Plants with motor control centres need replacement starter units: drawers that plug onto the cabinet's live bars and start, stop and protect one motor. An electrician must be able to fit or remove one alone, with the rest of the cabinet live. The motor is started from a remote station.

The operator must see and switch ON and OFF with the door shut, and lock OFF. At ON the door must stay shut unless freed on purpose with a tool, and the unit must be neither pulled out nor plugged in. ON must be barred while the door is open or the unit is not home.

The cabinet stands indoors and is the enclosure. It has a wireway beside the unit and 4 mm hinge pins for the door, 230 mm apart and 200 mm in front of the bar edges. Its upper divider can be slotted to our drawing. Each unit ships with the cabinet's loose hook lever, to the cabinet builder's outline.

This is a middle-priced product: cost matters after safety. The maker is a switchgear firm with sheet-metal, machining, welding, painting, wiring and test shops, and the trade's usual suppliers of mouldings, castings, stampings, springs, plating and electrical gear.

| Target or limit | Value |
|---|---|
| Volume | 2,000 a year |
| Duty | 600 V three-phase, 10 hp, 30 A circuit |
| Approval | UL 845 |
| Cabinet space | 305 mm pitch, 280 mm clear behind the door |
| Width; depth with contacts and handle | 450; 320 mm at most |
| Mass | 15 kg at most |
| Phase bars | 6.35 mm thick, 76.2 mm apart; earth bar one pitch on, edges level |
| Phase bar error | 1.5 mm sideways, ±1 mm lengthways |
| Air gap at bare plug-in contacts | 25.4 mm at least |
| Earth makes first, breaks last | by 5 mm at least |
| Switching force | 100 N at most |
| Pull held by shut door at ON, and by fitted unit | 100 N |
| Padlock shackle | 6 mm |

# The design

**What the cabinet fixes**

The 305 mm pitch gives a 300 mm door, and the 280 mm opening a 278 mm frame. The hinge pins and bars fix the depth between door and stabs. I use x for height (up is negative), y for the distance from the hinge side and z toward the front.

Three loads matter: 100 N on the handle, 100 N on the door's free edge at ON, and 100 N on the latched unit. The door load grows. The free edge is 388 mm from the hinge pins and the lock 150 mm, so the lock sees 100 × 388 / 150 ≈ 260 N.

**A frame that opens for wiring**

A single folded tub has few joints, but it walls in the gear while 23 wires go in. I choose a 2 mm back pan, with 1.5 mm top and bottom plates and an end rail screwed on after wiring. The side toward the wireway stays open for 140 mm behind the rail. Apart from the plug-in contacts, all gear screws in from the front, into drawn and tapped collars.

**Lifting the breaker off the pan**

Flat on the pan, the 152 mm breaker would land on the first stab's insulating bush, which stands 22 mm in front of the pan. Its handle would also have to be 80 mm longer to reach through the door. An 80 mm platform solves both. The lead comes up under its open end, and the grip need stand only 62.5 mm off the breaker. The platform's legs run parallel to the handle's stroke, so they take the push in their own plane.

**Stabs that find the bars**

Rigid contacts would rub as the bars grow with heat, and would grip unevenly on a bar 1.5 mm off. Each jaw instead floats ±1.25 mm along its bar and rocks 4° each way, which moves its throat 28 × sin 4° ≈ 2 mm.

The jaw is 2 mm phosphor bronze, 16 mm wide. Its 4.8 mm free throat is spread by the 6.35 mm bar, which gives about 55 N an arm. Bending stress is about 55 × 28 / 10.7 ≈ 145 MPa. The lead is welded to a separate tab, away from the arms, which keep their temper and tin.

The mouth opens to 16.4 mm. At 13.2 mm, a jaw rocked fully the wrong way would catch a bar 1.5 mm off on its tip: the bar's face lies 3.2 + 1.5 = 4.7 mm from the middle, the tip only 6.6 − 2.6 = 4 mm. The wider mouth's tip stands at 8.2 − 2.6 = 5.6 mm. Outside, it measures 19.6 mm and still passes the cap's 20 mm pockets.

A base and cap in flame-retardant glass-filled PBT hold the jaws. A longer bronze earth jaw, bolted to bare metal on the pan, reaches 13 mm beyond the phases. A centred earth bar first touches it 6.8 mm behind its tip, and rocking lowers a phase jaw's tip by 0.5 mm. So even a phase bar that touched at the very tip would come 13 − 6.8 − 0.5 = 5.7 mm after the earth. With a reach of 6 mm it would come 1.3 mm before it.

**A handle that stays with the breaker**

A rotary knob on the door would need a shaft that finds the breaker each time the door shuts. I use a sliding handle over the breaker's toggle, so the door needs only a window for it. The ON and OFF marks beside the window aren't in the model yet and must be added. ON is 20 mm from OFF, and reset is 3 mm the other way. The guide's slot allows 1.5 mm more at each end, so the toggle reaches its own ends first.

A 100 N push at the grip's tip tips the 84 mm tray with about 100 × 62.5 / 84 ≈ 74 N at each end. Friction there adds to the toggle's force, so the tray runs in grease. The handle is PC-ABS, cored from behind to about 3 mm walls.

**One spring, two door locks**

Two 3 mm steel levers turn on shouldered rivets in ears of the handle guide, with one tension spring between them.

- At ON the hook's nose stands 7 mm into a catch on the door, 5 mm of it behind the catch's 2 mm plate. A 5 mm nose would leave only 3 mm there for a door that hangs off its place. At OFF a lug on the unit bolt turns the hook back by 24°, 5.3 mm clear of the catch, and 3 mm are left when the handle rests 2 mm past OFF. A turn of 19° would leave only 0.2 mm.
- With the door open, the pawl's tooth stands 6.5 mm up in the way of the handle's finger. The shut door presses it down.

The two must overlap. The pawl frees the handle only when the door is within about 1.7 mm of its seat, while the hook can already enter the catch at nearly 3 mm. The price is that an unscrewed door gives about 8 mm at its free edge before the hook holds. A screwdriver through a 6 mm hole in the door presses the hook clear.

**Tying the unit to the cabinet**

A separate interlock on the cabinet would need setting on site. I screw a flat bolt to the handle's finger. At OFF its tip is 3 mm behind the top plate's outer face, and at ON it stands 17 mm out, in the divider. If the unit is not home, the bolt meets solid metal and ON is barred. The cabinet builder still needs our drawing of the divider's slots, for this bolt and for the latch.

Guiding the tip from the breaker would add up the height errors of platform, breaker and handle. So the top plate carries both the slot and a folded fork that holds the bolt within 0.5 mm of the slot's level.

A quarter-turn latch beside the bolt holds the unit in. Open, its tail stops the bolt after about 2 mm. At ON the bolt's flank keeps it shut. Its tongue stands 10 mm out, and 100 N at its tip gives about 100 × 13 / 12 ≈ 108 MPa.

**Locking OFF**

A zinc slide pulls 9 mm out of the grip and shows a 7 mm hole. Its foot rises into a notch in the guide and blocks the handle. The notch runs from the reset stop to 2 mm past OFF, so the slide lifts wherever the toggle rests at OFF.

**Processes for 2,000 a year**

Progressive dies do not pay at this volume.

- **Sheet:** punched or laser cut, then folded where the shape asks for it. Top and bottom plates are galvanised, the pan, platform, rail, guide and door are painted, and the locking pieces are zinc plated. Threads and earth seats are masked before painting.
- **Mouldings and casting:** simple moulds for the handle, stab base and cap, and a die for the padlock slide. These ask for draft and a plain parting.
- **Jaws:** the phase jaws are blanked in one stroke and the earth jaw is laser cut; all are then formed and tinned.
- **Door screw, its spring cup and the pivot rivets:** turned from bar.
- **Hook lever:** cut and folded to the cabinet builder's outline, then riveted to a sawn square bar.

**Bought gear**

The breaker, size 1 starter with overload relay, 75 VA control transformer, fuse block and pull-apart terminal block are bought, and weigh about 5.6 kg together. The field half of the terminal block stays in the wireway with its wires when the unit comes out. The remote stop contact goes between terminals 1 and 2, the start contact between 2 and 3.

**Order of assembly**

1. Lay the jaws between base and cap. Bolt the earth jaw, then the stabs, to the pan.
2. Fit the platform, breaker, starter, transformer, fuses and terminals, and wire them.
3. Build handle, guide, levers and unit bolt as one group and set it over the toggle.
4. Slip the top plate's fork over the bolt, then fit the bottom plate and end rail.
5. Hold the pawl down and move the handle to ON, then centre the bolt in its slot and tighten it.
6. Build the door and hang it. Test the interlocks, earth path and insulation.

**Check against the brief**

| Target | Verdict |
|---|---|
| Volume | Processes suit it; not costed, which must be done before release |
| 600 V, 10 hp, 30 A | Met: the breaker is rated for the 30 A circuit. The 10 hp motor draws about 11 A and the overload relay trips near 11 × 1.25 ≈ 14 A, well within the starter's 27 A |
| UL 845 | To be tested |
| Cabinet space | Met: door 300 mm, frame 278 mm |
| Width and depth | Met: 401 and 286 mm; 295 mm deep with the padlock slide out |
| Mass | Met: about 12.6 kg; fitting and removal by one person are still to be tried, on a dead cabinet |
| Phase bar error | Met: the jaws follow 2 mm sideways and ±1.25 mm lengthways, and one rocked fully the wrong way still takes in a bar 1.5 mm off, with 5.6 − 4.7 = 0.9 mm to spare |
| Air gap | Met: over 50 mm between phases, about 27 mm to the nearest earthed screw head |
| Earth first and last | Met with the unit square: about 13 mm with the bars centred, and 5.7 mm even for a phase bar that touches at the very tip. Not shown for a tilted unit: 2° costs 8 mm at the furthest phase, 229 mm away, so the cabinet's guides must be checked |
| Switching force | To be tested: estimated 70 to 90 N greased; may pass 100 N dry, and then the tray needs low-friction strips |
| Pull on door | To be tested: the door may flex about 16 mm more at its edge, and needs a stiffener if that frees the hook or bares live parts |
| Pull on latched unit | To be tested in a cabinet; the latch itself sees about 108 MPa |
| Padlock | Met: 7 mm hole, one padlock only |

One weak spot stays open. The earth jaw is fixed, so an earth bar more than about 0.8 mm off is pressed by one arm only. Its long arms also press with only about 16 N each, against the phases' 55 N, so the UL 845 test must show that it carries a fault. If it doesn't, the jaw must get stiffer arms and a floating seat. They grip about 23 mm behind the bar's front edge, where the phase jaws grip at 10 mm, and their tips stand 33 mm behind it. The brief doesn't give the earth bar's depth, so the cabinet's drawing must show that the bar reaches beyond the grip and that the tips have room.

Apart from the ON and OFF marks, one need is missed, and it could bare live parts. The door screw locks into the unit, so an empty space needs a blank cover. One must ship with each unit, and its fixing to the cabinet has to be worked out.

**A blank cover before release**

The model that follows doesn't have the cover yet, and its release waits for it.

design.py (build123d, millimetres) builds the pieces and their assembly, and ends with product, the parts list, where each made piece names the folder of its shop programs. Its other words: bodies: what moves as one, the first standing still; joins: how the copies of a body hold; joints: a tree, each at 0 in the pose drawn; after: joints that move first; holds_by: the pair that keeps a setting, or hand, or load; stops: copies that meet at the end of a range; loops: pins that close a linkage; followers: pushed along until they touch; springs: their two ends; cables: drawn only; order: each copy with the way it comes from, and how far; show: about six seconds of the product at work; stands: false if it is held, hung or bolted down; mounted: what a wall, door or bench holds; comes_out: pulls right out; along: threaded on before the wire is fixed; beside: lies by the product; hosted: borne by the machine named in part_of; part_of: the larger machine; yearly: how many are made in a year; spec: the ratings, loads, sizes and flows of such a product; turn: leaves its place by turning. Part 1 of 2:

FILE: design.py
"""Plug-in motor starter bucket, 600 V, size 1. It lies on its back: in service -x is up and +z is the front."""
from math import asin, atan2, cos, degrees, radians, sin, tan

from build123d import *


# Sheet and screw holes
T, R = 1.5, 1.5  # thickness, inside bend radius
HEAVY_T, HEAVY_R = 2, 2  # back pan, door catch, latch, hook lever
LOCK_T, LOCK_R = 3, 3  # unit bolt, door hook, handle pawl
BEND, HEAVY_BEND = R + T, HEAVY_R + HEAVY_T
CLEAR_4, CLEAR_5, CLEAR_6 = 4.5, 5.5, 6.6
COLLAR_H = 1.3  # of a hole that is drawn out and tapped
PLAY = 0.3

# Frame
TOP_X, BOTTOM_X, FRAME_L = -128, 150, 387
MID_X, FRAME_W = (TOP_X + BOTTOM_X) / 2, BOTTOM_X - TOP_X
PAN_Z, LEG_H, LEG_CORNER = 57, 24, 6  # the earth jaw's tip just clears z = 0
PLATE_H, LIP, LIP_SCREW = 174, 15, 9
LIP_CHAMFER = (11, 20)
LIP_HOLES = {18: 5, 100: 6}  # height: diameter
PAN_SCREW_Y = (15, 65, FRAME_L - 65, FRAME_L - 15)
WALL_SCREW_X, WALL_SCREW_Z = 10.5, (148, 162)
PLATE_HOLES = {  # diameter: places along and up the bottom plate
    4: [(184, 12)],
    5.5: [(52, 21), (258, 21), *[(y, 80) for y in (94, 182, 225, 258, 323, 354)], (103, 116), (305, 116), *[(y, 163) for y in (38, 129, 251, 354)]],
    8: [(138, 80), (290, 80)]}
BRIDGE_AT, BRIDGE_L, BRIDGE_W, BRIDGE_H = (201, 150), 30, 13, 5
TAB_Y, TAB_W, TAB_L, RELIEF = 221, 33, 10, 2
WALL_H, WALL_Y, WALL_W = 177, FRAME_L - T, FRAME_W - 2 * BEND
OPEN_H = 140  # behind the end wall this side is open to the cabinet's wireway
RAIL_Z, RAIL_NARROW, RAIL_WIDE, RAIL_STEP_X = PAN_Z + WALL_H, 16, 30, 20
RAIL_HOLE_AT, RAIL_HOLE_D = (140, -10), 4

# Door, from the middle of its hinge edge
DOOR_W, DOOR_L, DOOR_H, DOOR_R, CORNER_GAP = 300, 394, 13, 2, 0.5
DOOR_AT = Vector(0, -11, RAIL_Z + DOOR_H)  # square on the frame, as the cabinet's hinges hold it
WINDOW_AT, WINDOW = (-33.5, 113), (56, 63.5)
RESET_AT, RESET_HOLE_D = (25, 297), 23
DEFEAT_AT, DEFEAT_D = (-61, 161), 6  # a screwdriver pushed in here frees the door at ON
HINGE_X, NOTCH_W, NOTCH_H = 115, 28, 4  # the notches clear the cabinet's hinge lugs, which stand beside the knuckles
LABEL_AT, LABEL, LABEL_T, LABEL_PITCH, LABEL_HOLE_D, PILOT_D = (-130, 312), (38, 161), 1.5, 145, 3.2, 2.3
KNOB_AT, KNOB_D, KNOB_H, KNOB_SLOT, CUP_D, CUP_H = (-4, 380), 17, 6, (10, 1.5, 1.5), 13, 5.5
KNURL_TEETH, KNURL_DEPTH = 36, 0.3
STUD_D, STUD_L, STUD_CHAMFER, KNOB_PUSH, KNOB_GRIP = 6, 27, 0.6, 2, 1  # the cross pin clears the rail after KNOB_GRIP of the push
CUP_BORE, CUP_HOLE_D, CUP_FLOOR = 10.6, 6.4, 1
KNOB_Z = CUP_H + KNOB_PUSH
CLIP_D, CLIP_T, CLIP_GROOVE = 5, 0.7, 0.8  # DIN 6799
CLIP_Z = -KNOB_Z - T - CLIP_T
CROSS_D, CROSS_L, KEYHOLE_D, KEYHOLE, DETENT = 2.5, 16, 9, (19, 5), (19, 2)
CROSS_Z = KNOB_GRIP - KNOB_Z - DOOR_H - T - CROSS_D / 2
KNOB_LOCKED = KNOB_GRIP - (CROSS_D - (CROSS_D ** 2 - DETENT[1] ** 2) ** 0.5) / 2  # the cross pin lies in the detent
DOOR_SPRING = {"outer": 10, "wire": 0.8, "active_coils": 2, "free_length": 10.5, "fitted_length": KNOB_Z - CUP_FLOOR}
LEAF_W, LEAF_L, KNUCKLE_R, KNUCKLE_ARC = 16, 30, 2.25, 300  # for the cabinet's 4 mm hinge pins
HINGE_AT = DOOR_AT + (0, 5.5, -14)  # pins, knuckles and the open door all stay outside the frame's way out

# Breaker and its platform
PLATFORM_X, PLATFORM_W, PLATFORM_Y, PLATFORM_L, PLATFORM_H, FOOT, FOOT_PITCH = -14, 142, 29, 115, 80, 18, 90
BREAKER, POLE = (152, 105, 86), 35  # 150 A moulded-case frame
BREAKER_AT = Vector(-19, PLATFORM_Y + PLATFORM_L / 2, PAN_Z + PLATFORM_H)
BREAKER_TOP = BREAKER_AT.Z + BREAKER[2]
MOUNT_PITCH, MOUNT_SEAT, INSERT_PITCH, INSERT_L = 114, 32, 134, 10
TOGGLE_L, TOGGLE_SUNK, TOGGLE_W, TOGGLE_TIP_D, TOGGLE_NECK, TOGGLE_HUB_D = 36, 25, 12, 9, 5, 14

# Handle, from the middle of its grip, on the breaker's front
HANDLE_AT = Vector(-19, 100, BREAKER_TOP)  # at OFF
RESET, ON, OVERTRAVEL = -3, 20, 1.5  # the toggle's two ends, from OFF; the guide's slot is longer at both
TRAVEL = (RESET - OVERTRAVEL, ON + OVERTRAVEL)
STROKE, MID_TRAVEL = TRAVEL[1] - TRAVEL[0], sum(TRAVEL) / 2
SLACK = 2  # so far from OFF the door is still free and the padlock slide still lifts
WALL, DRAFT = 3, 1
TRAY, TRAY_H, TRAY_R = (84, 82), 19, 2  # runs in grease
TRAY_X = BREAKER_AT.X - HANDLE_AT.X + MID_TRAVEL
GRIP_ROOT, GRIP_TIP = (15, -28.5, 23), (13, -20.5, 19)  # thickness, from y, to y
GRIP_H, GRIP_R, STEP_Y, STEP_Z = 62.5, 1.2, 2, 57.5
CORE_ROOT, CORE_TIP = (9.8, -28, -0.5), (7.2, -18, -1)
FORK_Y, FORK_Z = -24, 5
FINGER_W, FINGER_Y, FINGER_H, FINGER_WELL, FINGER_SCREWS = 15, 69, 10, 47, [(0, 52), (0, 61)]  # carries the unit bolt
PIN_AT, PIN_D, PIN_L = (11, 36), 3, 12
GUIDE_SPAN, GUIDE_FEET, GUIDE_FOOT_Y, GUIDE_SIDE, GUIDE_PLAY, ACCESS_D = 112, (-75, 95), 30, 10, 0.6, 9
GUIDE_BRACE_Z = 2 * BEND  # from this height up, one leg runs on past its foot to the door hook's ear and takes a pull on the door
GUIDE_AT, GUIDE_INNER = Vector(BREAKER_AT.X, HANDLE_AT.Y, BREAKER_TOP), (TRAY[1] + GUIDE_PLAY) / 2
TOGGLE_AT = Vector(HANDLE_AT.X - MID_TRAVEL, BREAKER_AT.Y, BREAKER_TOP - TOGGLE_SUNK)
TOGGLE_SWING, TOGGLE_OFF = [degrees(asin(x / TOGGLE_L)) for x in (STROKE / 2, MID_TRAVEL)]

# Door hook and handle pawl: each turns on a rivet in an ear of the guide, and is given in x and z from that rivet
PIVOT_HEAD, PIVOT_SHOULDER, PIVOT_TAIL, TENON_D, TENON_HOLE_D = (11, 1.5), (7, LOCK_T + PLAY), (7, 1), 5, 5.2  # diameter, length
EAR_Y = GUIDE_AT.Y + GUIDE_INNER + T
CLAW_AT, PAWL_AT = Vector(-85, EAR_Y + PLAY / 2, BREAKER_TOP - 22), Vector(46, EAR_Y + PLAY / 2, BREAKER_TOP + FINGER_H / 2)
CLAW_EAR = [(12, 35), (35, 35), (35, 11), (16, -8), (-8, -8), (-12, 21), (12, 21)]  # it flanks the unit bolt's lug over the whole stroke
PAWL_EAR, PAWL_KEEPER = [(-50, 7), (-50, -22), (-28, -22), (8, -7), (8, 7)], Vector(-38, -14)  # a second rivet, in a slot, holds the pawl sideways
PIVOTS = [Vector(at.X + x, EAR_Y, at.Z + z) for at, (x, z, _) in ((CLAW_AT, Vector()), (PAWL_AT, Vector()), (PAWL_AT, PAWL_KEEPER))]
CLAW_THROAT, CLAW_NOSE, CLAW_FREE = 6, 29.5, 24  # the hook is given as it holds the door; at OFF the unit bolt turns it back by CLAW_FREE
CLAW_PAD, CLAW_PAD_L, CLAW_PAD_Z, CLAW_EYE = (18, 30), 18, BREAKER_TOP - LOCK_T - CLAW_AT.Z, Vector(0, -17)
CLAW = [(-7, -5), (-4, -17), (4, -17), (5.5, -5), (30, 10), (30, 13), (18, 13), (18, 11), (15, 11), (15, 38), (CLAW_THROAT, 38), (-4, 31),
        (-4, CLAW_NOSE), (CLAW_THROAT, CLAW_NOSE), (CLAW_THROAT, 16), (-7, 5)]
PAWL_DROP, PAWL_SWING, PAWL_TOOTH, PAWL_EYE = 7, 9, -75, Vector(-63, -35)  # the pawl is given as it blocks the finger; the shut door turns it down by PAWL_DROP
HORN_X, HORN_R = -46, 4
HORN_Z = (DOOR_AT.Z - T - HORN_R - PAWL_AT.Z - HORN_X * sin(radians(PAWL_DROP))) / cos(radians(PAWL_DROP))
PAWL = [(7, -7), (7, 7), (-42, 0), (-42, HORN_Z), (-50, HORN_Z), (-50, -FINGER_H / 2), (PAWL_TOOTH, -FINGER_H / 2), (PAWL_TOOTH, 1.5), (-87, 1.5),
        (-87, -15), (-67, -17), (-67, -35), (-59, -35), (-50, -23), (-32, -23)]
EYE_R, EYE_HOLE_D = 4, 3
CLAW_PLACE, PAWL_PLACE = Pos(CLAW_AT) * Rot(Y=CLAW_FREE), Pos(PAWL_AT) * Rot(Y=-PAWL_DROP)
EYES = [(place * Pos(eye.X, LOCK_T / 2, eye.Y)).position for place, eye in ((CLAW_PLACE, CLAW_EYE), (PAWL_PLACE, PAWL_EYE))]
PULL = (EYES[1] - EYES[0]).normalized()
LOCK_SPRING = {"outer": 7, "wire": 0.9, "active_coils": 42, "free_length": 48, "fitted_length": round((EYES[1] - EYES[0]).length - 2 * EYE_R, 2)}
CATCH_W, CATCH_FOOT, CATCH_BAR, CATCH_WINDOW, CATCH_GAP = 26, 18, 3, (8, 11), 3  # as the door shuts, the hook clears the sill before the pawl frees the handle
CATCH_AT = Vector(CLAW_AT.X + CLAW_THROAT / 2, CLAW_AT.Y + LOCK_T / 2, DOOR_AT.Z - T)

# Unit bolt, in the handle's coordinates: set back from the top plate's outside at OFF, it stands in the cabinet's divider at ON
BOLT_SETBACK, BOLT_BEVEL, BOLT_BEVEL_ANGLE = 3, 1, 20
BOLT_TIP, BOLT_NEAR, BOLT_FAR, BOLT_TIP_W, BOLT_LEAD, BOLT_PLAY, BOLT_LUG = TOP_X + BOLT_SETBACK - HANDLE_AT.X, 55, 72.5, 12, 1.5, 1, (8, 11.5)
KEEPER_REACH, KEEPER_W, KEEPER_JAW, KEEPER_PLAY = 22, 20, 5, 0.5  # a forked tab of the top plate holds the bolt level with its slot over the whole stroke
BOLT_LUG_X = CLAW_AT.X + CLAW_THROAT / cos(radians(CLAW_FREE)) + CLAW_PAD_Z * tan(radians(CLAW_FREE)) - HANDLE_AT.X

# Unit latch, level with the unit bolt: open, its tail lies before the bolt's shoulder; at ON the bolt's flank keeps it shut
LATCH_TAIL, LATCH_L, LATCH_W, WING, WASHER_T, WAVE_GAP = 14.5, 26, 18, (20, 16), 1, 0.85
LATCH_AT = Vector(TOP_X + T + LATCH_TAIL, HANDLE_AT.Y + BOLT_FAR + BOLT_PLAY + LATCH_TAIL, BREAKER_TOP - (LOCK_T + HEAVY_T) / 2)
SEAT_L, SEAT_Y = 26, (-LATCH_W / 2, 23)  # its seat is folded in from the top plate
BOLT_SHOULDER = LATCH_AT.X + LATCH_TAIL + BOLT_PLAY - HANDLE_AT.X

# Padlock slide, in the handle's coordinates
CAP_T, CAP_H, CAP_END, RIBS, RIB_PITCH, RIB_W, RIB_H = 13, 5.5, 19, 6, 3, 1.6, 0.8
BLADE_T, BLADE_Y, BLADE_Z, LIFT = 5, (3, 18), 4, 9
TOE, BOLT_Y, SHACKLE_D, SHACKLE_SUNK = 3.5, 28, 7, 5
SPRING_D, SPRING_L = 4, 24
SLIDE_SPRING = {"outer": SPRING_D, "wire": 0.5, "active_coils": 18, "free_length": 27, "fitted_length": SPRING_L}
SPRING_Z = PIN_AT[1] - PIN_D / 2 - SPRING_L

# Stabs for 6.35 mm (1/4 in) bus bars at 76.2 mm (3 in)
STAB_AT, BUS_PITCH = Vector(-102, FRAME_L / 2, PAN_Z - HEAVY_T), 76.2
STAB_PLATE, STAB_PAD_H, STAB_PAD_D, SKIRT_T, SKIRT_H = (52, 192), 2.6, 14, 2.5, 12
CAP_PLATE = [size - 2 * (SKIRT_T + PLAY) for size in STAB_PLATE]
BUSH_X, BUSH_D, BUSH_BORE, BUSH_H, SHROUD_H = 14.5, 19.5, 13.5, 24, 16
JAW_T, JAW_W, JAW_R, JAW_BACK, JAW_WAIST, JAW_FLARE, JAW_MOUTH, JAW_L = 2, 16, 4, 20, 6, 8, 18, 38
JAW_X, EAR, LEAD_TAB, LEAD_R = -3, (14, 6), (20, 18), 6
FLOAT, ROCK = 2.5, 4  # a jaw slides along its bar, and rocks on its ears to find a bar that is up to 2 off its middle
PHASES, BUSHES = [[(x, k * BUS_PITCH) for k in (-1, 0, 1)] for x in (JAW_X, BUSH_X)]
STAB_SCREWS = [(0, k * BUS_PITCH / 2) for k in (-1, 1)]
JAW_Z = STAB_AT.Z - WALL - (STAB_PAD_H - JAW_T) / 2
EARTH_JAW_AT, EARTH_BACK, EARTH_FOOT, EARTH_PITCH = Vector(-85, STAB_AT.Y + 2 * BUS_PITCH, STAB_AT.Z), 26, (48, 12), 34
EARTH_LEAD = 13  # the earth makes first even if a phase bar touches its jaw at the very tip

# Bought gear on the pan
STARTER_AT, STARTER, STARTER_BOLTS = Vector(5, DOOR_AT.Y + RESET_AT[1], PAN_Z), (126, 84, 70), (144, 60)
RESET_SEAT, RESET_L, RESET_D, RESET_TRAVEL = 90, 89, 8, 4
TRANSFORMER_AT, TRANSFORMER, TRANSFORMER_BOLTS = Vector(97, 120, PAN_Z), (70, 40, 62), (54, 78)
FUSES_AT, FUSES, FUSE_SCREWS = Vector(5, 196, PAN_Z), (76, 54, 58), 92
TERMINALS_AT, TERMINALS, TERMINAL_SCREWS, WAY = Vector(118, 254, PAN_Z), (32, 112, 45), 126, 16
PLUG, PLUG_PIN = (18, TERMINALS[1], 30), (4, 12)
PLUG_AT = TERMINALS_AT + ((TERMINALS[0] - PLUG[0]) / 2, 0, TERMINALS[2])
BASE_T, ENTRY = 2, 6  # mounting feet, depth of a wire in its clamp

# Earth points: each plane is the seat of a ring terminal, whose barrel points along its x
RING_T, RING_TUBE, RING_REACH, STUD_FLANGE_H = 1.7, 5.5, 18.25, 1
PAN_EARTHS = [Plane((x, y, PAN_Z), x_dir=way) for x, y, way in ((70, 360, (1, -1, 0)), (105, 30, (0, 1, 0)), (125, 30, (0, 1, 0)))]
GUIDE_EARTH = Plane(GUIDE_AT + (GUIDE_FEET[1] - 9, -25, T))
DOOR_EARTH = Plane(DOOR_AT + (70, 45, -T - STUD_FLANGE_H), x_dir=(1, 0, 0), z_dir=(0, 0, -1))  # for the bonding strap of the cabinet, on which the door stays

# Hook lever that comes loose with the unit, from the middle of its rivet line
LEVER_W, LEVER_L, LEVER_END, LEVER_NOTCH = 37, 190, 8, (14, 16)
LEVER_HOLES = {5: (4, -170), 12: (-6, -62)}
LEVER_LUG, HOOK_ROOT = (26, 11), 54
HOOK = [(0, 10), (20, 22), (20, 28), (58, 36), (58, 30), (92, 26), (92, 19), (HOOK_ROOT, 17)]  # along and above the lever
BAR, BAR_L, BAR_HOLE_X, BAR_HOLE_D = 12, 70, 28, 4
RIVET_D, RIVET_HOLE_D, RIVET_PITCH, RIVET_HEAD, RIVET_SINK = 5, 5.1, 17, (9, 2.5), 8.5
LEVER_TILT = degrees(atan2(BAR, LEVER_L - BAR / 2))
LEVER_AT = Pos(186, 376, LEVER_L * sin(radians(LEVER_TILT))) * Rot(Z=-4) * Rot(X=LEVER_TILT)

UP, DOWN = (Align.CENTER, Align.CENTER, Align.MIN), (Align.CENTER, Align.CENTER, Align.MAX)
X, Y, Z = Vector(1, 0, 0), Vector(0, 1, 0), Vector(0, 0, 1)


def corners(centre, dx, dy):
    return [centre + Vector(i * dx / 2, j * dy / 2) for i in (-1, 1) for j in (-1, 1)]


# Where the screws stand on the pan
PLATE_SCREWS = [Vector(x, y, PAN_Z) for x in (TOP_X + LIP_SCREW, BOTTOM_X - LIP_SCREW) for y in PAN_SCREW_Y]
PLATFORM_BOLTS = [Vector(PLATFORM_X + x, BREAKER_AT.Y + side * (PLATFORM_L + FOOT) / 2, PAN_Z) for x, side in ((0, -1), (-FOOT_PITCH / 2, 1), (FOOT_PITCH / 2, 1))]
GEAR_BOLTS = corners(STARTER_AT, *STARTER_BOLTS) + corners(TRANSFORMER_AT, *TRANSFORMER_BOLTS)
BLOCK_SCREWS = [at + way * k / 2 for at, way in ((FUSES_AT, X * FUSE_SCREWS), (TERMINALS_AT, Y * TERMINAL_SCREWS)) for k in (-1, 1)]
WALL_SCREWS = [Vector(x, WALL_Y, PAN_Z + z) for x in (TOP_X + WALL_SCREW_X, BOTTOM_X - WALL_SCREW_X) for z in WALL_SCREW_Z]
BREAKER_SCREWS = corners(BREAKER_AT, MOUNT_PITCH, POLE)
GUIDE_SCREWS = corners(BREAKER_AT + Z * BREAKER[2], INSERT_PITCH, POLE)
LABEL_SCREWS = [Vector(LABEL_AT[0], LABEL_AT[1] + k * LABEL_PITCH / 2) for k in (-1, 1)]
LUG_WELLS = [BREAKER_AT + (side * INSERT_PITCH / 2, k * POLE, BREAKER[2]) for side in (-1, 1) for k in (0, 1)]  # those that the guide covers
PAN_M4, PAN_M5 = PLATE_SCREWS + BLOCK_SCREWS, [*PLATFORM_BOLTS, *GEAR_BOLTS, *[seat.origin for seat in PAN_EARTHS]]
STAB_NUTS = [STAB_AT + (*p, HEAVY_T) for p in STAB_SCREWS] + [EARTH_JAW_AT + (k * EARTH_PITCH / 2, 0, HEAVY_T) for k in (-1, 1)]


def row(names, middle, pitch, way):
    """Wire clamps side by side on one face of a unit: name -> (mouth, outward direction)."""
    names = names.split()
    return {name: (Vector(middle) + Vector(abs(way.Y), abs(way.X)) * pitch * (k - (len(names) - 1) / 2), way) for k, name in enumerate(names)}


BREAKER_CLAMPS = row("L1 L2 L3", (-BREAKER[0] / 2, 0, 25), POLE, -X) | row("T1 T2 T3", (BREAKER[0] / 2, 0, 25), POLE, X)
STARTER_CLAMPS = (row("L1 L2 L3", (-STARTER[0] / 2, 0, 55), 25, -X) | row("T1 T2 T3", (STARTER[0] / 2, 0, 55), 25, X)
                  | row("13 14 A1 A2 95 96", (0, -STARTER[1] / 2, 62), 18, -Y))
TRANSFORMER_CLAMPS = row("H1 H2 X1 X2", (0, TRANSFORMER[1] / 2, TRANSFORMER[2] + 8), 16, Y)
FUSE_CLAMPS = row("A1 B1 C1", (-FUSES[0] / 2, 0, 25), 18, -X) | row("A2 B2 C2", (FUSES[0] / 2, 0, 25), 18, X)
TERMINAL_CLAMPS = row("PE 1 2 3 T1 T2 T3", (-TERMINALS[0] / 2, 0, 34), WAY, -X)


def folded(plane, line, start, end, t=T, r=R):
    """Bent sheet: its middle line drawn on a plane, run from start to end along the plane's normal."""
    with BuildPart() as sheet:
        with BuildSketch(plane.offset(start)):
            with BuildLine():
                here, *_, last = points = [Vector(p) for p in line]
                for a, b, c in zip(points, points[1:], points[2:]):
                    come, go = (b - a).normalized(), (c - b).normalized()
                    setback = (r + t / 2) * tan(radians(come.get_angle(go)) / 2)
                    here = TangentArc(Line(here, b - come * setback) @ 1, b + go * setback, tangent=come) @ 1
                Line(here, last)
            trace(line_width=t)
        extrude(amount=end - start, dir=plane.z_dir)
    return sheet.part


def tapered(root, z0, tip, z1):
    """A block between two rectangles, each given as thickness, from y, to y."""
    with BuildPart() as block:
        for (thick, y0, y1), z in ((root, z0), (tip, z1)):
            with BuildSketch(Plane((0, (y0 + y1) / 2, z))):
                Rectangle(thick, y1 - y0)
        loft(ruled=True)
    return block.part

def collars(d, t, places):
    """Holes drawn out to collars and tapped; each place lies on the sheet's face and points along its collar."""
    with BuildPart() as drawn:
        with Locations(*places):
            Cylinder((d + t) / 2, COLLAR_H, align=UP)
    return drawn.part


def wire_entries(clamps, d):
    with BuildPart() as bores:
        with Locations(*[Plane(mouth, z_dir=way) for mouth, way in clamps.values()]):
            Cylinder(d / 2, ENTRY, align=DOWN)
    return bores.part


def make_back_pan():
    with BuildPart() as pan:
        h = HEAVY_T / 2
        add(folded(Plane.YZ, [(h, -LEG_H), (h, -h), (FRAME_L - h, -h), (FRAME_L - h, -LEG_H)], TOP_X, BOTTOM_X, HEAVY_T, HEAVY_R))
        fillet(pan.edges().filter_by(Axis.Y).group_by(Axis.Z)[0], LEG_CORNER)
        for d, places in ((4, PAN_M4), (5, PAN_M5)):  # all gear is screwed on from the front
            add(collars(d, HEAVY_T, [Plane((p.X, p.Y, -HEAVY_T), z_dir=-Z) for p in places]))
        for d, places in ((4, PAN_M4), (5, PAN_M5), (CLEAR_5, STAB_NUTS), (BUSH_D + 2 * PLAY, [STAB_AT + p for p in BUSHES])):
            with Locations(*[(p.X, p.Y) for p in places]):
                Hole(d / 2)
    return pan.part

def flanged_plate(inward):
    """The outer face lies on x = 0; three lips turn toward inward."""
    h, edge = inward * T / 2, inward * LIP
    with BuildPart() as plate:
        add(folded(Plane.XY, [(edge, T / 2), (h, T / 2), (h, FRAME_L - T / 2), (edge, FRAME_L - T / 2)], BEND, PLATE_H))
        add(folded(Plane.XZ, [(h, LIP), (h, T / 2), (edge, T / 2)], BEND - FRAME_L, -BEND))
        with BuildSketch(Plane.XZ):
            Polygon((edge, PLATE_H), (edge - inward * LIP_CHAMFER[0], PLATE_H), (edge, PLATE_H - LIP_CHAMFER[1]), align=None)
            for z, d in LIP_HOLES.items():
                with Locations((inward * LIP_SCREW, z)):
                    Circle(d / 2)
        extrude(amount=T, dir=Y, mode=Mode.SUBTRACT)
        with Locations(*[Plane((inward * WALL_SCREW_X, FRAME_L, z), z_dir=Y) for z in WALL_SCREW_Z], *[(inward * LIP_SCREW, y, T) for y in PAN_SCREW_Y]):
            Hole(CLEAR_4 / 2, T)
    return plate.part


def make_top_plate():
    seat, (y0, y1) = LATCH_AT.Z - PAN_Z - T / 2, [LATCH_AT.Y + y for y in SEAT_Y]
    flank, level = HANDLE_AT.Y + BOLT_NEAR + BOLT_TIP_W, BREAKER_TOP - LOCK_T / 2 - PAN_Z
    reach, top, gap = KEEPER_REACH - T / 2, PLATE_H + BEND - T / 2, LOCK_T + 2 * KEEPER_PLAY
    with BuildPart() as plate:
        add(flanged_plate(1))
        with BuildSketch(Plane.YZ):
            with Locations((y0, seat - R - 3 * T / 2)):  # the latch's tongue swings through this notch, whose edge is its stop
                Rectangle(y1 - y0, 2 * LIP, align=Align.MIN)
            with Locations((flank - BOLT_TIP_W / 2, level)):  # the unit bolt's slot
                Rectangle(BOLT_TIP_W + 2 * BOLT_PLAY, LOCK_T + 2 * BOLT_PLAY)
        extrude(amount=T, mode=Mode.SUBTRACT)
        add(folded(Plane.XZ, [(T / 2, seat - LIP), (T / 2, seat), (SEAT_L, seat)], RELIEF - y1, -RELIEF - y0))
        with Locations(LATCH_AT - (TOP_X, 0, PAN_Z)):
            Hole(CLEAR_5 / 2, T)
        add(folded(Plane.XZ, [(T / 2, PLATE_H - T), (T / 2, top), (reach, top), (reach, level - gap / 2 - KEEPER_JAW)], -flank, KEEPER_W - flank))
        with Locations((reach, flank, level)):  # the fork is open to the side where the bolt's shoulder and the latch's tail pass
            Box(T, BOLT_TIP_W + BOLT_PLAY, gap, align=(Align.CENTER, Align.MAX, Align.CENTER), mode=Mode.SUBTRACT)
    return plate.part


def make_bottom_plate():
    with BuildPart() as plate:
        add(flanged_plate(-1))
        with BuildSketch(Plane.YZ):
            for d, places in PLATE_HOLES.items():
                with Locations(*places):
                    Circle(d / 2)
            with Locations(BRIDGE_AT):
                Rectangle(BRIDGE_L, BRIDGE_W)
            with Locations((TAB_Y, PLATE_H)):
                Rectangle(TAB_W + 2 * RELIEF, 2 * (BEND + T))
        extrude(amount=-T, mode=Mode.SUBTRACT)
        add(folded(Plane.XZ, [(-T / 2, PLATE_H - BEND - T), (-T / 2, PLATE_H - T / 2), (-TAB_L, PLATE_H - T / 2)], -TAB_Y - TAB_W / 2, -TAB_Y + TAB_W / 2))
        with BuildSketch(Plane((0, *BRIDGE_AT))):  # the lanced bridge
            outer = [(0, -BRIDGE_L / 2), (-BRIDGE_H, BRIDGE_H - BRIDGE_L / 2), (-BRIDGE_H, BRIDGE_L / 2 - BRIDGE_H), (0, BRIDGE_L / 2)]
            Polygon(*outer, *[(x - T, y) for x, y in outer[::-1]], align=None)
        extrude(amount=BRIDGE_W / 2, both=True)
    return plate.part


def make_end_wall():
    """Its front edge is folded in as the rail that takes the door screw, and by which the unit is pulled."""
    origin = Vector(0, WALL_Y, PAN_Z)
    with BuildPart() as wall:
        add(folded(Plane.YZ, [(-T / 2, OPEN_H), (-T / 2, WALL_H - T / 2), (-RAIL_WIDE, WALL_H - T / 2)], MID_X - WALL_W / 2, MID_X + WALL_W / 2))
        with Locations((RAIL_STEP_X, -RAIL_NARROW, WALL_H)):
            Box(WALL_W, RAIL_WIDE, T, align=(Align.MIN, Align.MAX, Align.MAX), mode=Mode.SUBTRACT)
        with BuildSketch(Plane.XY.offset(WALL_H)):
            with Locations((KNOB_AT[0], DOOR_AT.Y + KNOB_AT[1] - WALL_Y)):  # keyhole and detent for the door screw's cross pin
                Circle(KEYHOLE_D / 2)
                SlotOverall(*KEYHOLE)
                SlotOverall(*DETENT, rotation=90)
            with Locations(RAIL_HOLE_AT):
                Circle(RAIL_HOLE_D / 2)
        extrude(amount=-T, mode=Mode.SUBTRACT)
        add(collars(4, T, [Plane(p - origin - Y * T, z_dir=-Y) for p in WALL_SCREWS]))
        with Locations(*[Plane(p - origin, z_dir=Y) for p in WALL_SCREWS]):
            Hole(4 / 2, T + COLLAR_H)
    return wall.part


def make_platform():
    origin = Vector(PLATFORM_X, BREAKER_AT.Y, PAN_Z)
    with BuildPart() as platform:
        half = [(PLATFORM_L / 2 + FOOT, T / 2), (PLATFORM_L / 2 - T / 2, T / 2), (PLATFORM_L / 2 - T / 2, PLATFORM_H - T / 2)]
        add(folded(Plane.YZ, half + [(-y, z) for y, z in half[::-1]], -PLATFORM_W / 2, PLATFORM_W / 2))
        add(collars(4, T, [Plane(p - origin - Z * T, z_dir=-Z) for p in BREAKER_SCREWS]))
        with Locations(*[p - origin for p in BREAKER_SCREWS]):
            Hole(4 / 2)
        with Locations(*[p - origin for p in PLATFORM_BOLTS]):
            Hole(CLEAR_5 / 2)
    return platform.part


def make_door():
    bend, x, h = DOOR_R + T, DOOR_W / 2 - T / 2, T / 2
    with BuildPart() as door:
        add(folded(Plane.XZ, [(-x, -DOOR_H), (-x, -h), (x, -h), (x, -DOOR_H)], bend - DOOR_L, -bend, r=DOOR_R))
        add(folded(Plane.YZ, [(h, -DOOR_H), (h, -h), (DOOR_L - h, -h), (DOOR_L - h, -DOOR_H)], bend - DOOR_W / 2, DOOR_W / 2 - bend, r=DOOR_R))
        with BuildSketch(Plane((0, DOOR_L / 2, -DOOR_H))):  # the flanges run on into the corners
            with GridLocations(2 * x, 0, 2, 1):
                Rectangle(T, DOOR_L)
            with GridLocations(0, DOOR_L - T, 1, 2):
                Rectangle(DOOR_W - 2 * (T + CORNER_GAP), T)
        extrude(amount=DOOR_H - bend)
        with Locations((0, h, -DOOR_H)), GridLocations(2 * HINGE_X, 0, 2, 1):
            Box(NOTCH_W, T, NOTCH_H, align=UP, mode=Mode.SUBTRACT)
        with Locations(WINDOW_AT):
            Box(*WINDOW, T, align=DOWN, mode=Mode.SUBTRACT)
        for places, d in (([RESET_AT], RESET_HOLE_D), ([DEFEAT_AT], DEFEAT_D), ([KNOB_AT], CLEAR_6), (LABEL_SCREWS, PILOT_D)):
            with Locations(*places):
                Hole(d / 2, T)
    return door.part


def make_hinge_leaf():
    middle, foot = KNUCKLE_R + T / 2, DOOR_AT.Z - 3 * T / 2 - HINGE_AT.Z
    with BuildPart() as leaf:
        with BuildSketch(Plane.YZ):
            with BuildLine():
                CenterArc((0, 0), middle, 0, -KNUCKLE_ARC)
            trace(line_width=T)
        extrude(amount=LEAF_W / 2, both=True)
        add(folded(Plane.YZ, [(middle, 0), (middle, foot), (LEAF_L, foot)], -LEAF_W / 2, LEAF_W / 2))
    return leaf.part


def make_door_catch():
    """An angle under the door; at ON the door hook's nose stands in its window."""
    h, sill = HEAVY_T / 2, CLAW_AT.Z + CLAW_NOSE - CATCH_GAP - CATCH_AT.Z
    with BuildPart() as catch:
        add(folded(Plane.XZ, [(-CATCH_FOOT, -h), (-h, -h), (-h, sill - CATCH_BAR)], -CATCH_W / 2, CATCH_W / 2, HEAVY_T, HEAVY_R))
        with BuildSketch(Plane.YZ):
            with Locations((0, sill)):
                RectangleRounded(*CATCH_WINDOW, h, align=(Align.CENTER, Align.MIN))
        extrude(amount=-HEAVY_T, mode=Mode.SUBTRACT)
    return catch.part


def lock_lever(outline, eye):
    """A flat lever with a pivot hole and an eye for the spring."""
    with BuildPart() as lever:
        with BuildSketch(Plane.XZ):
            Polygon(*outline, align=None)
            with Locations(eye):
                Circle(EYE_R)
                Circle(EYE_HOLE_D / 2, mode=Mode.SUBTRACT)
            Circle((PIVOT_SHOULDER[0] + PLAY) / 2, mode=Mode.SUBTRACT)
        extrude(amount=LOCK_T, dir=Y)
    return lever.part


def make_door_hook():
    """Its spring swings it into the door catch as the handle leaves OFF, until its pad meets the unit bolt.
    A screwdriver on the pad frees the door at ON; the sloped nose lets the door shut again."""
    h = LOCK_T / 2
    with BuildPart() as hook:
        add(lock_lever(CLAW, CLAW_EYE))
        add(folded(Plane.YZ, [(h, CLAW_PAD_Z - 3 * LOCK_T), (h, CLAW_PAD_Z - h), (CLAW_PAD_L, CLAW_PAD_Z - h)], *CLAW_PAD, LOCK_T, LOCK_R))
    return hook.part


def make_handle_pawl():
    """With the door open its tooth rises before the handle's finger, level with the pivot, and blocks ON; the door presses its horn."""
    with BuildPart() as pawl:
        add(lock_lever(PAWL, PAWL_EYE))
        with BuildSketch(Plane.XZ):
            with Locations((HORN_X, HORN_Z)):
                Circle(HORN_R)
        extrude(amount=LOCK_T, dir=Y)
        with BuildSketch(Plane.XZ):
            SlotCenterPoint(PAWL_KEEPER.rotate(Axis.Z, -PAWL_SWING / 2), PAWL_KEEPER, PIVOT_SHOULDER[0] + 2 * PLAY)
        extrude(amount=LOCK_T, dir=Y, mode=Mode.SUBTRACT)
    return pawl.part


def make_pivot_rivet(tail=PIVOT_TAIL):
    """As set: its shoulder stands on the guide's ear, and its tail is spread behind it."""
    with BuildPart() as rivet:
        for (d, length), z in ((PIVOT_HEAD, PIVOT_SHOULDER[1]), (PIVOT_SHOULDER, 0), ((TENON_D, T), -T), (tail, -T - tail[1])):
            with Locations((0, 0, z)):
                Cylinder(d / 2, length, align=UP)
    return rivet.part


def unit_bolt_blank():
    end, tip_far = FINGER_W / 2, BOLT_NEAR + BOLT_TIP_W
    with BuildPart() as bolt:
        with BuildSketch() as outline:
            Polygon((BOLT_TIP, BOLT_NEAR), (-end, BOLT_NEAR), (-end, FINGER_WELL), (end, FINGER_WELL), (end, BOLT_FAR), (BOLT_SHOULDER, BOLT_FAR),
                    (BOLT_SHOULDER, tip_far), (BOLT_TIP, tip_far), align=None)
            chamfer(outline.vertices().group_by(Axis.X)[0], BOLT_LEAD)
            with Locations((BOLT_LUG_X, BOLT_NEAR)):  # turns the door hook back at OFF
                Rectangle(*BOLT_LUG, align=Align.MAX)
        extrude(amount=LOCK_T, dir=-Z)
    return bolt.part


def make_unit_bolt():
    """At ON it keeps the unit from being pulled or plugged in; unless the unit is home, the divider bars it and with it ON."""
    run = BOLT_BEVEL / tan(radians(BOLT_BEVEL_ANGLE))
    with BuildPart() as bolt:
        add(unit_bolt_blank())
        with BuildSketch(Plane.XZ):  # both faces lead the tip into the slots
            for face, inward in ((0, -1), (-LOCK_T, 1)):
                Polygon(*[(BOLT_TIP, face), (BOLT_TIP, face + inward * BOLT_BEVEL), (BOLT_TIP + run, face)][::-inward], align=None)
        extrude(amount=BOLT_FAR, dir=Y, mode=Mode.SUBTRACT)
        with Locations(*FINGER_SCREWS):
            Hole(4 / 2)
    return bolt.part


def make_nameplate():
    with BuildPart() as plate:
        Box(*LABEL, LABEL_T, align=UP)
        with GridLocations(0, LABEL_PITCH, 1, 2):
            Hole(LABEL_HOLE_D / 2)
    return plate.part


def make_spring_cup():
    with BuildPart() as cup:
        Cylinder(CUP_D / 2, CUP_H, align=UP)
        with Locations((0, 0, CUP_H)):
            CounterBoreHole(CUP_HOLE_D / 2, CUP_BORE / 2, CUP_H - CUP_FLOOR)
    return cup.part


def make_door_screw():
    """A captive quarter-turn stud: pushed in and turned, its spring draws its cross pin up into the rail's detent."""
    with BuildPart() as screw:
        with BuildSketch():
            Circle(KNOB_D / 2)
            with PolarLocations(KNOB_D / 2, KNURL_TEETH):  # straight knurl
                RegularPolygon(KNURL_DEPTH, 4, mode=Mode.SUBTRACT)
        extrude(amount=KNOB_H)
        Cylinder(STUD_D / 2, STUD_L, align=DOWN)
        chamfer(screw.edges().filter_by(GeomType.CIRCLE).sort_by(Axis.Z)[0], STUD_CHAMFER)
        with BuildSketch(Plane.XY.offset(CLIP_Z)):  # groove for the clip that keeps it captive
            Circle(STUD_D)
            Circle(CLIP_D / 2, mode=Mode.SUBTRACT)
        extrude(amount=CLIP_GROOVE, mode=Mode.SUBTRACT)
        with Locations(Plane((0, 0, CROSS_Z), z_dir=X)):
            Hole(CROSS_D / 2)
        with BuildSketch(Plane.XY.offset(KNOB_H)):
            SlotOverall(*KNOB_SLOT[:2])
        extrude(amount=-KNOB_SLOT[2], mode=Mode.SUBTRACT)
    return screw.part


def make_latch():
    """The tongue points along -x; a quarter turn by the wing brings the tail's corner against the top plate."""
    h = HEAVY_T / 2
    with BuildPart() as latch:
        with BuildSketch():
            with BuildLine():
                rim = CenterArc((0, 0), LATCH_TAIL * 2 ** 0.5, -45, 90)
                Polyline(rim @ 1, (LATCH_TAIL, LATCH_W / 2), (0, LATCH_W / 2), (0, -LATCH_W / 2), rim @ 0)
            make_face()
            SlotCenterPoint(((LATCH_W / 2 - LATCH_L) / 2, 0), (0, 0), LATCH_W)
        extrude(amount=HEAVY_T)
        add(folded(Plane.YZ, [(0, h), (LATCH_TAIL + h, h), (LATCH_TAIL + h, WING[1])], -WING[0] / 2, WING[0] / 2, HEAVY_T, HEAVY_R))
        Hole(CLEAR_5 / 2)
    return latch.part


def handle_outside():
    with BuildPart() as grip:
        add(tapered(GRIP_ROOT, TRAY_H, GRIP_TIP, GRIP_H))
        fillet([e for e in grip.edges() if e.center().Z > TRAY_H + 1], GRIP_R)
        with BuildSketch(Plane((0, STEP_Y, STEP_Z))):  # the step for the padlock slide's cap
            Rectangle(*TRAY, align=(Align.CENTER, Align.MIN))
        extrude(amount=CAP_H + 1, taper=-DRAFT, mode=Mode.SUBTRACT)
    with BuildPart() as body:
        with BuildSketch(Plane((TRAY_X, 0, 0))):
            RectangleRounded(*TRAY, 2 * TRAY_R)
        extrude(amount=TRAY_H, taper=DRAFT)
        fillet(body.edges().group_by(Axis.Z)[-1], TRAY_R)
        with BuildSketch():
            Rectangle(FINGER_W, FINGER_Y, align=(Align.CENTER, Align.MIN))
        extrude(amount=FINGER_H, taper=DRAFT)
        with BuildSketch(Plane((0, FINGER_WELL, WALL))):  # well for the unit bolt's screws
            RectangleRounded(FINGER_W - 2 * WALL, FINGER_Y - WALL - FINGER_WELL, TRAY_R, align=(Align.CENTER, Align.MIN))
        extrude(amount=FINGER_H, taper=-DRAFT, mode=Mode.SUBTRACT)
        add(grip.part)
    return body.part

def moulded_handle():
    slit, floor = BLADE_T + PLAY, BLADE_Y[0] - PLAY / 2
    with BuildPart() as handle:
        add(handle_outside())
        with BuildSketch(Plane((TRAY_X, 0, 0))):
            RectangleRounded(TRAY[0] - 2 * WALL, TRAY[1] - 2 * WALL, TRAY_R)
        extrude(amount=TRAY_H - WALL, taper=DRAFT, mode=Mode.SUBTRACT)
        fillet(handle.edges().filter_by_position(Axis.Z, TRAY_H - WALL - 0.1, TRAY_H - WALL + 0.1), WALL / 3)
        for start, bottom in ((FORK_Y, FORK_Z), (0, 0)):  # cored out to two ribs, which straddle the toggle and carry the finger
            with BuildSketch(Plane((0, start, TRAY_H - WALL))):
                Rectangle(FINGER_W, (TRAY[1] - WALL) / 2 - start, align=(Align.CENTER, Align.MIN))
            extrude(amount=bottom + WALL - TRAY_H, taper=DRAFT)
        for end, top in ((TRAY[1] / 2 - WALL, TRAY_H - WALL), (FINGER_WELL - WALL, FINGER_H - WALL)):
            with BuildSketch(Plane((0, -WALL, 0))):
                Rectangle(CORE_ROOT[0], end + WALL, align=(Align.CENTER, Align.MIN))
            extrude(amount=top, taper=DRAFT, mode=Mode.SUBTRACT)
        add(tapered(CORE_ROOT, FORK_Z, CORE_TIP, GRIP_H - WALL), mode=Mode.SUBTRACT)
        with BuildSketch(Plane((0, floor, STEP_Z))):  # the padlock slide's slit, open at the end
            Rectangle(slit, BOLT_Y + TOE + PLAY - floor, align=(Align.CENTER, Align.MIN))
        extrude(amount=TRAY_H - WALL - STEP_Z, taper=-0.6 * DRAFT, mode=Mode.SUBTRACT)
        with Locations(*FINGER_SCREWS):
            Hole(CLEAR_4 / 2)
    return handle.part


def make_handle():
    with BuildPart() as handle:
        add(moulded_handle())
        with Locations(Plane((0, *PIN_AT), z_dir=X)):
            Hole(PIN_D / 2)
    return handle.part

def make_padlock_slide():
    """Pulled out at OFF, it shows its shackle hole and its bolt stands in the guide's notch; the toe is its stop."""
    (y0, y1), toe_z = BLADE_Y, TRAY_H - WALL - LIFT
    with BuildPart() as slide:
        with BuildSketch(Plane.YZ):  # blade
            Polygon((y0 - TOE, BLADE_Z), (BOLT_Y, BLADE_Z), (BOLT_Y, TRAY_H - PLAY), (y1, TRAY_H - PLAY), (y1, STEP_Z + RIB_H), (y0, STEP_Z + RIB_H), (y0, toe_z), (y0 - TOE, toe_z), align=None)
            with Locations((PIN_AT[0], SPRING_Z)):
                Rectangle(SPRING_D + PLAY, SPRING_L + PIN_D + PLAY, align=(Align.CENTER, Align.MIN), mode=Mode.SUBTRACT)
            with Locations(((y0 + y1) / 2, STEP_Z - SHACKLE_SUNK)):
                Circle(SHACKLE_D / 2, mode=Mode.SUBTRACT)
        extrude(amount=BLADE_T / 2, both=True)
        cap = Plane((0, (STEP_Y + PLAY + CAP_END) / 2, STEP_Z), x_dir=Y, z_dir=X)
        with BuildSketch(cap):
            Rectangle(CAP_END - STEP_Y - PLAY, CAP_H - RIB_H, align=(Align.CENTER, Align.MIN))
        extrude(amount=CAP_T / 2 - RIB_H, both=True, taper=2.5 * DRAFT)
        with BuildSketch(cap):
            with GridLocations(RIB_PITCH, 0, RIBS, 1):
                Rectangle(RIB_W, CAP_H, align=(Align.CENTER, Align.MIN))
        extrude(amount=CAP_T / 2, both=True, taper=2.5 * DRAFT)
    return slide.part


def make_coil(spring):
    with BuildPart() as coil:
        Cylinder(spring["outer"] / 2, spring["fitted_length"], align=UP)
        Hole(spring["outer"] / 2 - spring["wire"])
    return coil.part


def make_slide_spring():
    return make_coil(SLIDE_SPRING)


def make_door_spring():
    return make_coil(DOOR_SPRING)


def make_interlock_spring():
    """Hooked into the eyes of the door hook and the handle pawl, it works both."""
    return make_coil(LOCK_SPRING)


def make_handle_guide():
    """Bridges the handle's tray on the breaker; the ends of its slot are the stops beyond ON and RESET."""
    top, leg, off = TRAY_H + GUIDE_PLAY + T / 2, GUIDE_SPAN / 2 + T / 2, HANDLE_AT.X - GUIDE_AT.X
    thick, y0, y1 = GRIP_ROOT
    with BuildPart() as guide:
        line = [(GUIDE_FEET[0], T / 2), (-leg, T / 2), (-leg, top), (leg, top), (leg, T / 2), (GUIDE_FEET[1], T / 2)]
        add(folded(Plane.XZ, line, -GUIDE_FOOT_Y, GUIDE_INNER - R))
        add(folded(Plane.XZ, [(-leg, GUIDE_BRACE_Z), (-leg, top), (0, top)], R - GUIDE_INNER, -GUIDE_FOOT_Y))
        side, hem = GUIDE_INNER + T / 2, top + T / 2 - GUIDE_SIDE
        add(folded(Plane.YZ, [(-side, hem), (-side, top), (side, top), (side, hem)], R - GUIDE_SPAN / 2, GUIDE_SPAN / 2 - R))
        for ear, at in zip((CLAW_EAR, PAWL_EAR), PIVOTS):
            with BuildSketch(Plane(at - GUIDE_AT, x_dir=X, z_dir=-Y)):
                Polygon(*ear, align=None)
            extrude(amount=T, dir=-Y)
        with Locations(*[Plane(at - GUIDE_AT, z_dir=Y) for at in PIVOTS]):
            Hole(TENON_HOLE_D / 2, T)
        with BuildSketch(Plane.XY.offset(top)):
            with Locations((off - MID_TRAVEL, (y0 + y1) / 2)):
                Rectangle(thick + STROKE, y1 - y0 + 3 * GUIDE_PLAY)
            with Locations((off - (TRAVEL[0] + SLACK) / 2, 0)):  # notch for the padlock slide's bolt, from the reset stop to past OFF
                Rectangle(BLADE_T + SLACK - TRAVEL[0] + GUIDE_PLAY, BOLT_Y + 2 * GUIDE_PLAY, align=(Align.CENTER, Align.MIN))
        extrude(amount=T, both=True, mode=Mode.SUBTRACT)
        for d, places in ((CLEAR_4, GUIDE_SCREWS), (ACCESS_D, LUG_WELLS), (CLEAR_5, [GUIDE_EARTH.origin])):
            with Locations(*[p - GUIDE_AT for p in places]):
                Hole(d / 2)
    return guide.part


def make_stab_base():
    """Lies under the pan; its bushes take the jaws' tabs and leads through, and its skirt puts 25.4 mm between jaws and earth."""
    with BuildPart() as base:
        with BuildSketch(Plane.XY.offset(-WALL)):
            RectangleRounded(*STAB_PLATE, 2 * WALL)
        extrude(amount=WALL, taper=DRAFT)
        with BuildSketch():
            with Locations(*BUSHES):
                Circle(BUSH_D / 2)
        extrude(amount=BUSH_H, taper=DRAFT)
        with BuildSketch(Plane.XY.offset(-WALL)):
            RectangleRounded(*STAB_PLATE, 2 * WALL)
        extrude(amount=-SKIRT_H, taper=DRAFT)
        with BuildSketch(Plane.XY.offset(-WALL)):
            RectangleRounded(*[size - 2 * SKIRT_T for size in STAB_PLATE], 2 * WALL - SKIRT_T)
        extrude(amount=-SKIRT_H, taper=-DRAFT, mode=Mode.SUBTRACT)
        with BuildSketch(Plane.XY.offset(-WALL)):  # the pads leave the jaws' ears room to float and rock
            with Locations(*STAB_SCREWS):
                Circle(STAB_PAD_D / 2)
        extrude(amount=-STAB_PAD_H)
        with BuildSketch(Plane.XY.offset(-WALL)):
            with Locations(*BUSHES):
                Circle(BUSH_BORE / 2)
        extrude(amount=WALL + BUSH_H, taper=DRAFT / 2, mode=Mode.SUBTRACT)
        with Locations(*STAB_SCREWS):
            Hole(CLEAR_5 / 2)
    return base.part


def make_stab_cap():
    pocket = (JAW_W + FLOAT, JAW_BACK)
    with BuildPart() as cap:
        with BuildSketch():
            RectangleRounded(*CAP_PLATE, WALL + 1)
        extrude(amount=-WALL, taper=DRAFT)
        with BuildSketch():
            with Locations(*PHASES):
                RectangleRounded(pocket[0] + 2 * WALL, pocket[1] + 2 * WALL, WALL)
        extrude(amount=-SHROUD_H, taper=DRAFT)
        fillet([e for rim in cap.faces().filter_by(Plane.XY).sort_by(SortBy.AREA)[-2].inner_wires() for e in rim.edges()], WALL / 3)
        with BuildSketch():
            with Locations(*PHASES):
                Rectangle(*pocket)
        extrude(amount=-SHROUD_H, taper=-DRAFT, mode=Mode.SUBTRACT)
        with Locations(*STAB_SCREWS):
            Hole(CLEAR_5 / 2)
    return cap.part


def jaw_arms(back, length):
    """Drawn free: the throat is 1.5 narrower than the bus bar, which spreads it."""
    arm = [(JAW_MOUTH / 2, -length), (JAW_WAIST / 2, JAW_FLARE - length), (back / 2, -JAW_T / 2)]
    return folded(Plane.YZ, arm + [(-y, z) for y, z in arm[::-1]], -JAW_W / 2, JAW_W / 2, JAW_T, JAW_R)


def make_jaw():
    """One ear runs on as a tab. The lead is welded to its end by ultrasound, cold and well away from the arms, which keep their temper and tin."""
    with BuildPart() as jaw:
        add(jaw_arms(JAW_BACK, JAW_L))
        add(folded(Plane.XZ, [(-EAR[0], -JAW_T / 2), (LEAD_TAB[0], -JAW_T / 2), LEAD_TAB], -EAR[1] / 2, EAR[1] / 2, JAW_T, LEAD_R))
    return jaw.part


def make_earth_jaw():
    """Bolted to bare metal on the back of the pan, it grips the cabinet's earth bar."""
    with BuildPart() as jaw:
        add(jaw_arms(EARTH_BACK, EARTH_JAW_AT.Z - JAW_Z + JAW_L + EARTH_LEAD))
        Box(*EARTH_FOOT, JAW_T, align=DOWN)
        with GridLocations(EARTH_PITCH, 0, 2, 1):
            Hole(CLEAR_5 / 2)
    return jaw.part


def make_hook_lever():
    h, side = HEAVY_T / 2, LEVER_W / 2 + HEAVY_BEND
    with BuildPart() as lever:
        with BuildSketch():
            with Locations((0, -LEVER_L)):
                Rectangle(LEVER_W, LEVER_L + LEVER_END, align=(Align.CENTER, Align.MIN))
            with Locations((-LEVER_W / 2, -LEVER_L)):
                Rectangle(*LEVER_NOTCH, align=Align.MIN, mode=Mode.SUBTRACT)
            for d, at in LEVER_HOLES.items():
                with Locations(at):
                    Circle(d / 2, mode=Mode.SUBTRACT)
            with GridLocations(RIVET_PITCH, 0, 2, 1):
                Circle(RIVET_HOLE_D / 2, mode=Mode.SUBTRACT)
        extrude(amount=HEAVY_T)
        for start, length, high in ((-LEVER_END, *LEVER_LUG), (LEVER_L - HOOK_ROOT, HOOK_ROOT, HOOK[0][1])):
            add(folded(Plane.XZ, [(LEVER_W / 2 - h, h), (side - h, h), (side - h, high)], start, start + length, HEAVY_T, HEAVY_R))
        with BuildSketch(Plane((side, -LEVER_L, 0), x_dir=Y, z_dir=X)):
            Polygon(*HOOK, (HOOK_ROOT, HOOK[0][1]), align=None)
        extrude(amount=HEAVY_T, dir=-X)
    return lever.part


def make_lever_bar():
    with BuildPart() as bar:
        Box(BAR_L, BAR, BAR, align=DOWN)
        with Locations(Pos(Z=-BAR) * Rot(X=180)), GridLocations(RIVET_PITCH, 0, 2, 1):
            CounterSinkHole(RIVET_HOLE_D / 2, RIVET_SINK / 2, counter_sink_angle=90)
        with Locations((BAR_HOLE_X, 0)):
            Hole(BAR_HOLE_D / 2)
    return bar.part


# Bought units: their outsides only
def make_breaker():
    long, wide, high = BREAKER
    with BuildPart() as breaker:
        Box(*BREAKER, align=UP)
        fillet(breaker.edges().filter_by(Axis.Z), 2)
        with GridLocations(106, wide, 2, 2):  # grooves in the sides of the base
            Box(8, 6, 45, align=UP, mode=Mode.SUBTRACT)
        with Locations(Plane((-6, -wide / 2, 4), z_dir=Y)):
            Hole(1.5, 3)
        add(wire_entries(BREAKER_CLAMPS, 10), mode=Mode.SUBTRACT)
        with Locations((0, 0, high)):
            with GridLocations(MOUNT_PITCH, POLE, 2, 2):
                CounterBoreHole(CLEAR_4 / 2, 4.5, high - MOUNT_SEAT)
            with GridLocations(INSERT_PITCH, POLE, 2, 2):
                Hole(4 / 2, INSERT_L)
            with GridLocations(INSERT_PITCH, POLE, 2, 3):  # wells over the lug screws
                Hole(5, 45)
        with Locations(TOGGLE_AT - BREAKER_AT):
            Box(STROKE + 2, TOGGLE_W + PLAY, 2 * TOGGLE_SUNK, mode=Mode.SUBTRACT)
            Cylinder(TOGGLE_NECK / 2 + 0.05, 2 * TOGGLE_W, rotation=(90, 0, 0), mode=Mode.SUBTRACT)
    return breaker.part


def make_breaker_toggle():
    with BuildPart() as toggle:
        with BuildSketch(Plane.XZ):
            Circle(TOGGLE_HUB_D / 2)
            Rectangle(TOGGLE_NECK, TOGGLE_L, align=(Align.CENTER, Align.MIN))
            with Locations((0, TOGGLE_L)):
                Circle(TOGGLE_TIP_D / 2)
        extrude(amount=TOGGLE_W / 2, both=True)
        Cylinder(TOGGLE_NECK / 2, 2 * TOGGLE_W - PLAY, rotation=(90, 0, 0))
    return toggle.part


def make_starter():
    reset_x = RESET_AT[0] - STARTER_AT.X
    with BuildPart() as starter:
        Box(STARTER_BOLTS[0] + 16, STARTER[1], BASE_T, align=UP)
        Box(*STARTER, align=UP)
        with Locations((-24, 0)):  # magnet cover
            Box(52, 76, 110, align=UP)
        with Locations((reset_x, 0)):  # overload relay
            Box(30, 76, RESET_SEAT, align=UP)
        fillet(starter.edges().filter_by(Axis.Z), 3)
        with Locations((reset_x, 0, RESET_SEAT)):
            Hole(RESET_D / 2 + 0.1, 3 * RESET_TRAVEL)
        with GridLocations(*STARTER_BOLTS, 2, 2):
            Hole(CLEAR_5 / 2)
        with Locations((0, 0, STARTER[2])), GridLocations(STARTER[0] - 2 * ENTRY, 25, 2, 3):  # clamp screws
            Cylinder(4.5, 3, align=UP)
        add(wire_entries(STARTER_CLAMPS, 8), mode=Mode.SUBTRACT)
    return starter.part


def make_reset_button():
    with BuildPart() as button:
        with Locations((0, 0, RESET_L)):
            Cylinder(RESET_D / 2, RESET_L + 2 * RESET_TRAVEL, align=DOWN)
            Cylinder(7, 5, align=DOWN)
    return button.part


def make_transformer():
    wide, stack, high = TRANSFORMER
    with BuildPart() as transformer:
        with Locations((0, 0, high / 2 + BASE_T)):  # coil
            Box(46, 62, 38)
        fillet(transformer.edges().filter_by(Axis.Z), 8)
        Box(wide, TRANSFORMER_BOLTS[1] + 14, BASE_T, align=UP)
        Box(*TRANSFORMER, align=UP)
        with Locations((0, stack / 4, high)):  # terminal board
            Box(wide - 4, stack / 2, 16, align=UP)
        with GridLocations(*TRANSFORMER_BOLTS, 2, 2):
            Hole(CLEAR_5 / 2)
        add(wire_entries(TRANSFORMER_CLAMPS, 7), mode=Mode.SUBTRACT)
    return transformer.part


def make_fuse_block():
    long, wide, high = FUSES
    with BuildPart() as block:
        Box(FUSE_SCREWS + 12, wide, BASE_T, align=UP)
        Box(long, wide, 40, align=UP)
        with GridLocations(0, wide / 3, 1, 3):  # pull-out fuse carriers
            Box(45, wide / 3 - 2, high, align=UP)
        with GridLocations(FUSE_SCREWS, 0, 2, 1):
            Hole(CLEAR_4 / 2)
        add(wire_entries(FUSE_CLAMPS, 5), mode=Mode.SUBTRACT)
    return block.part
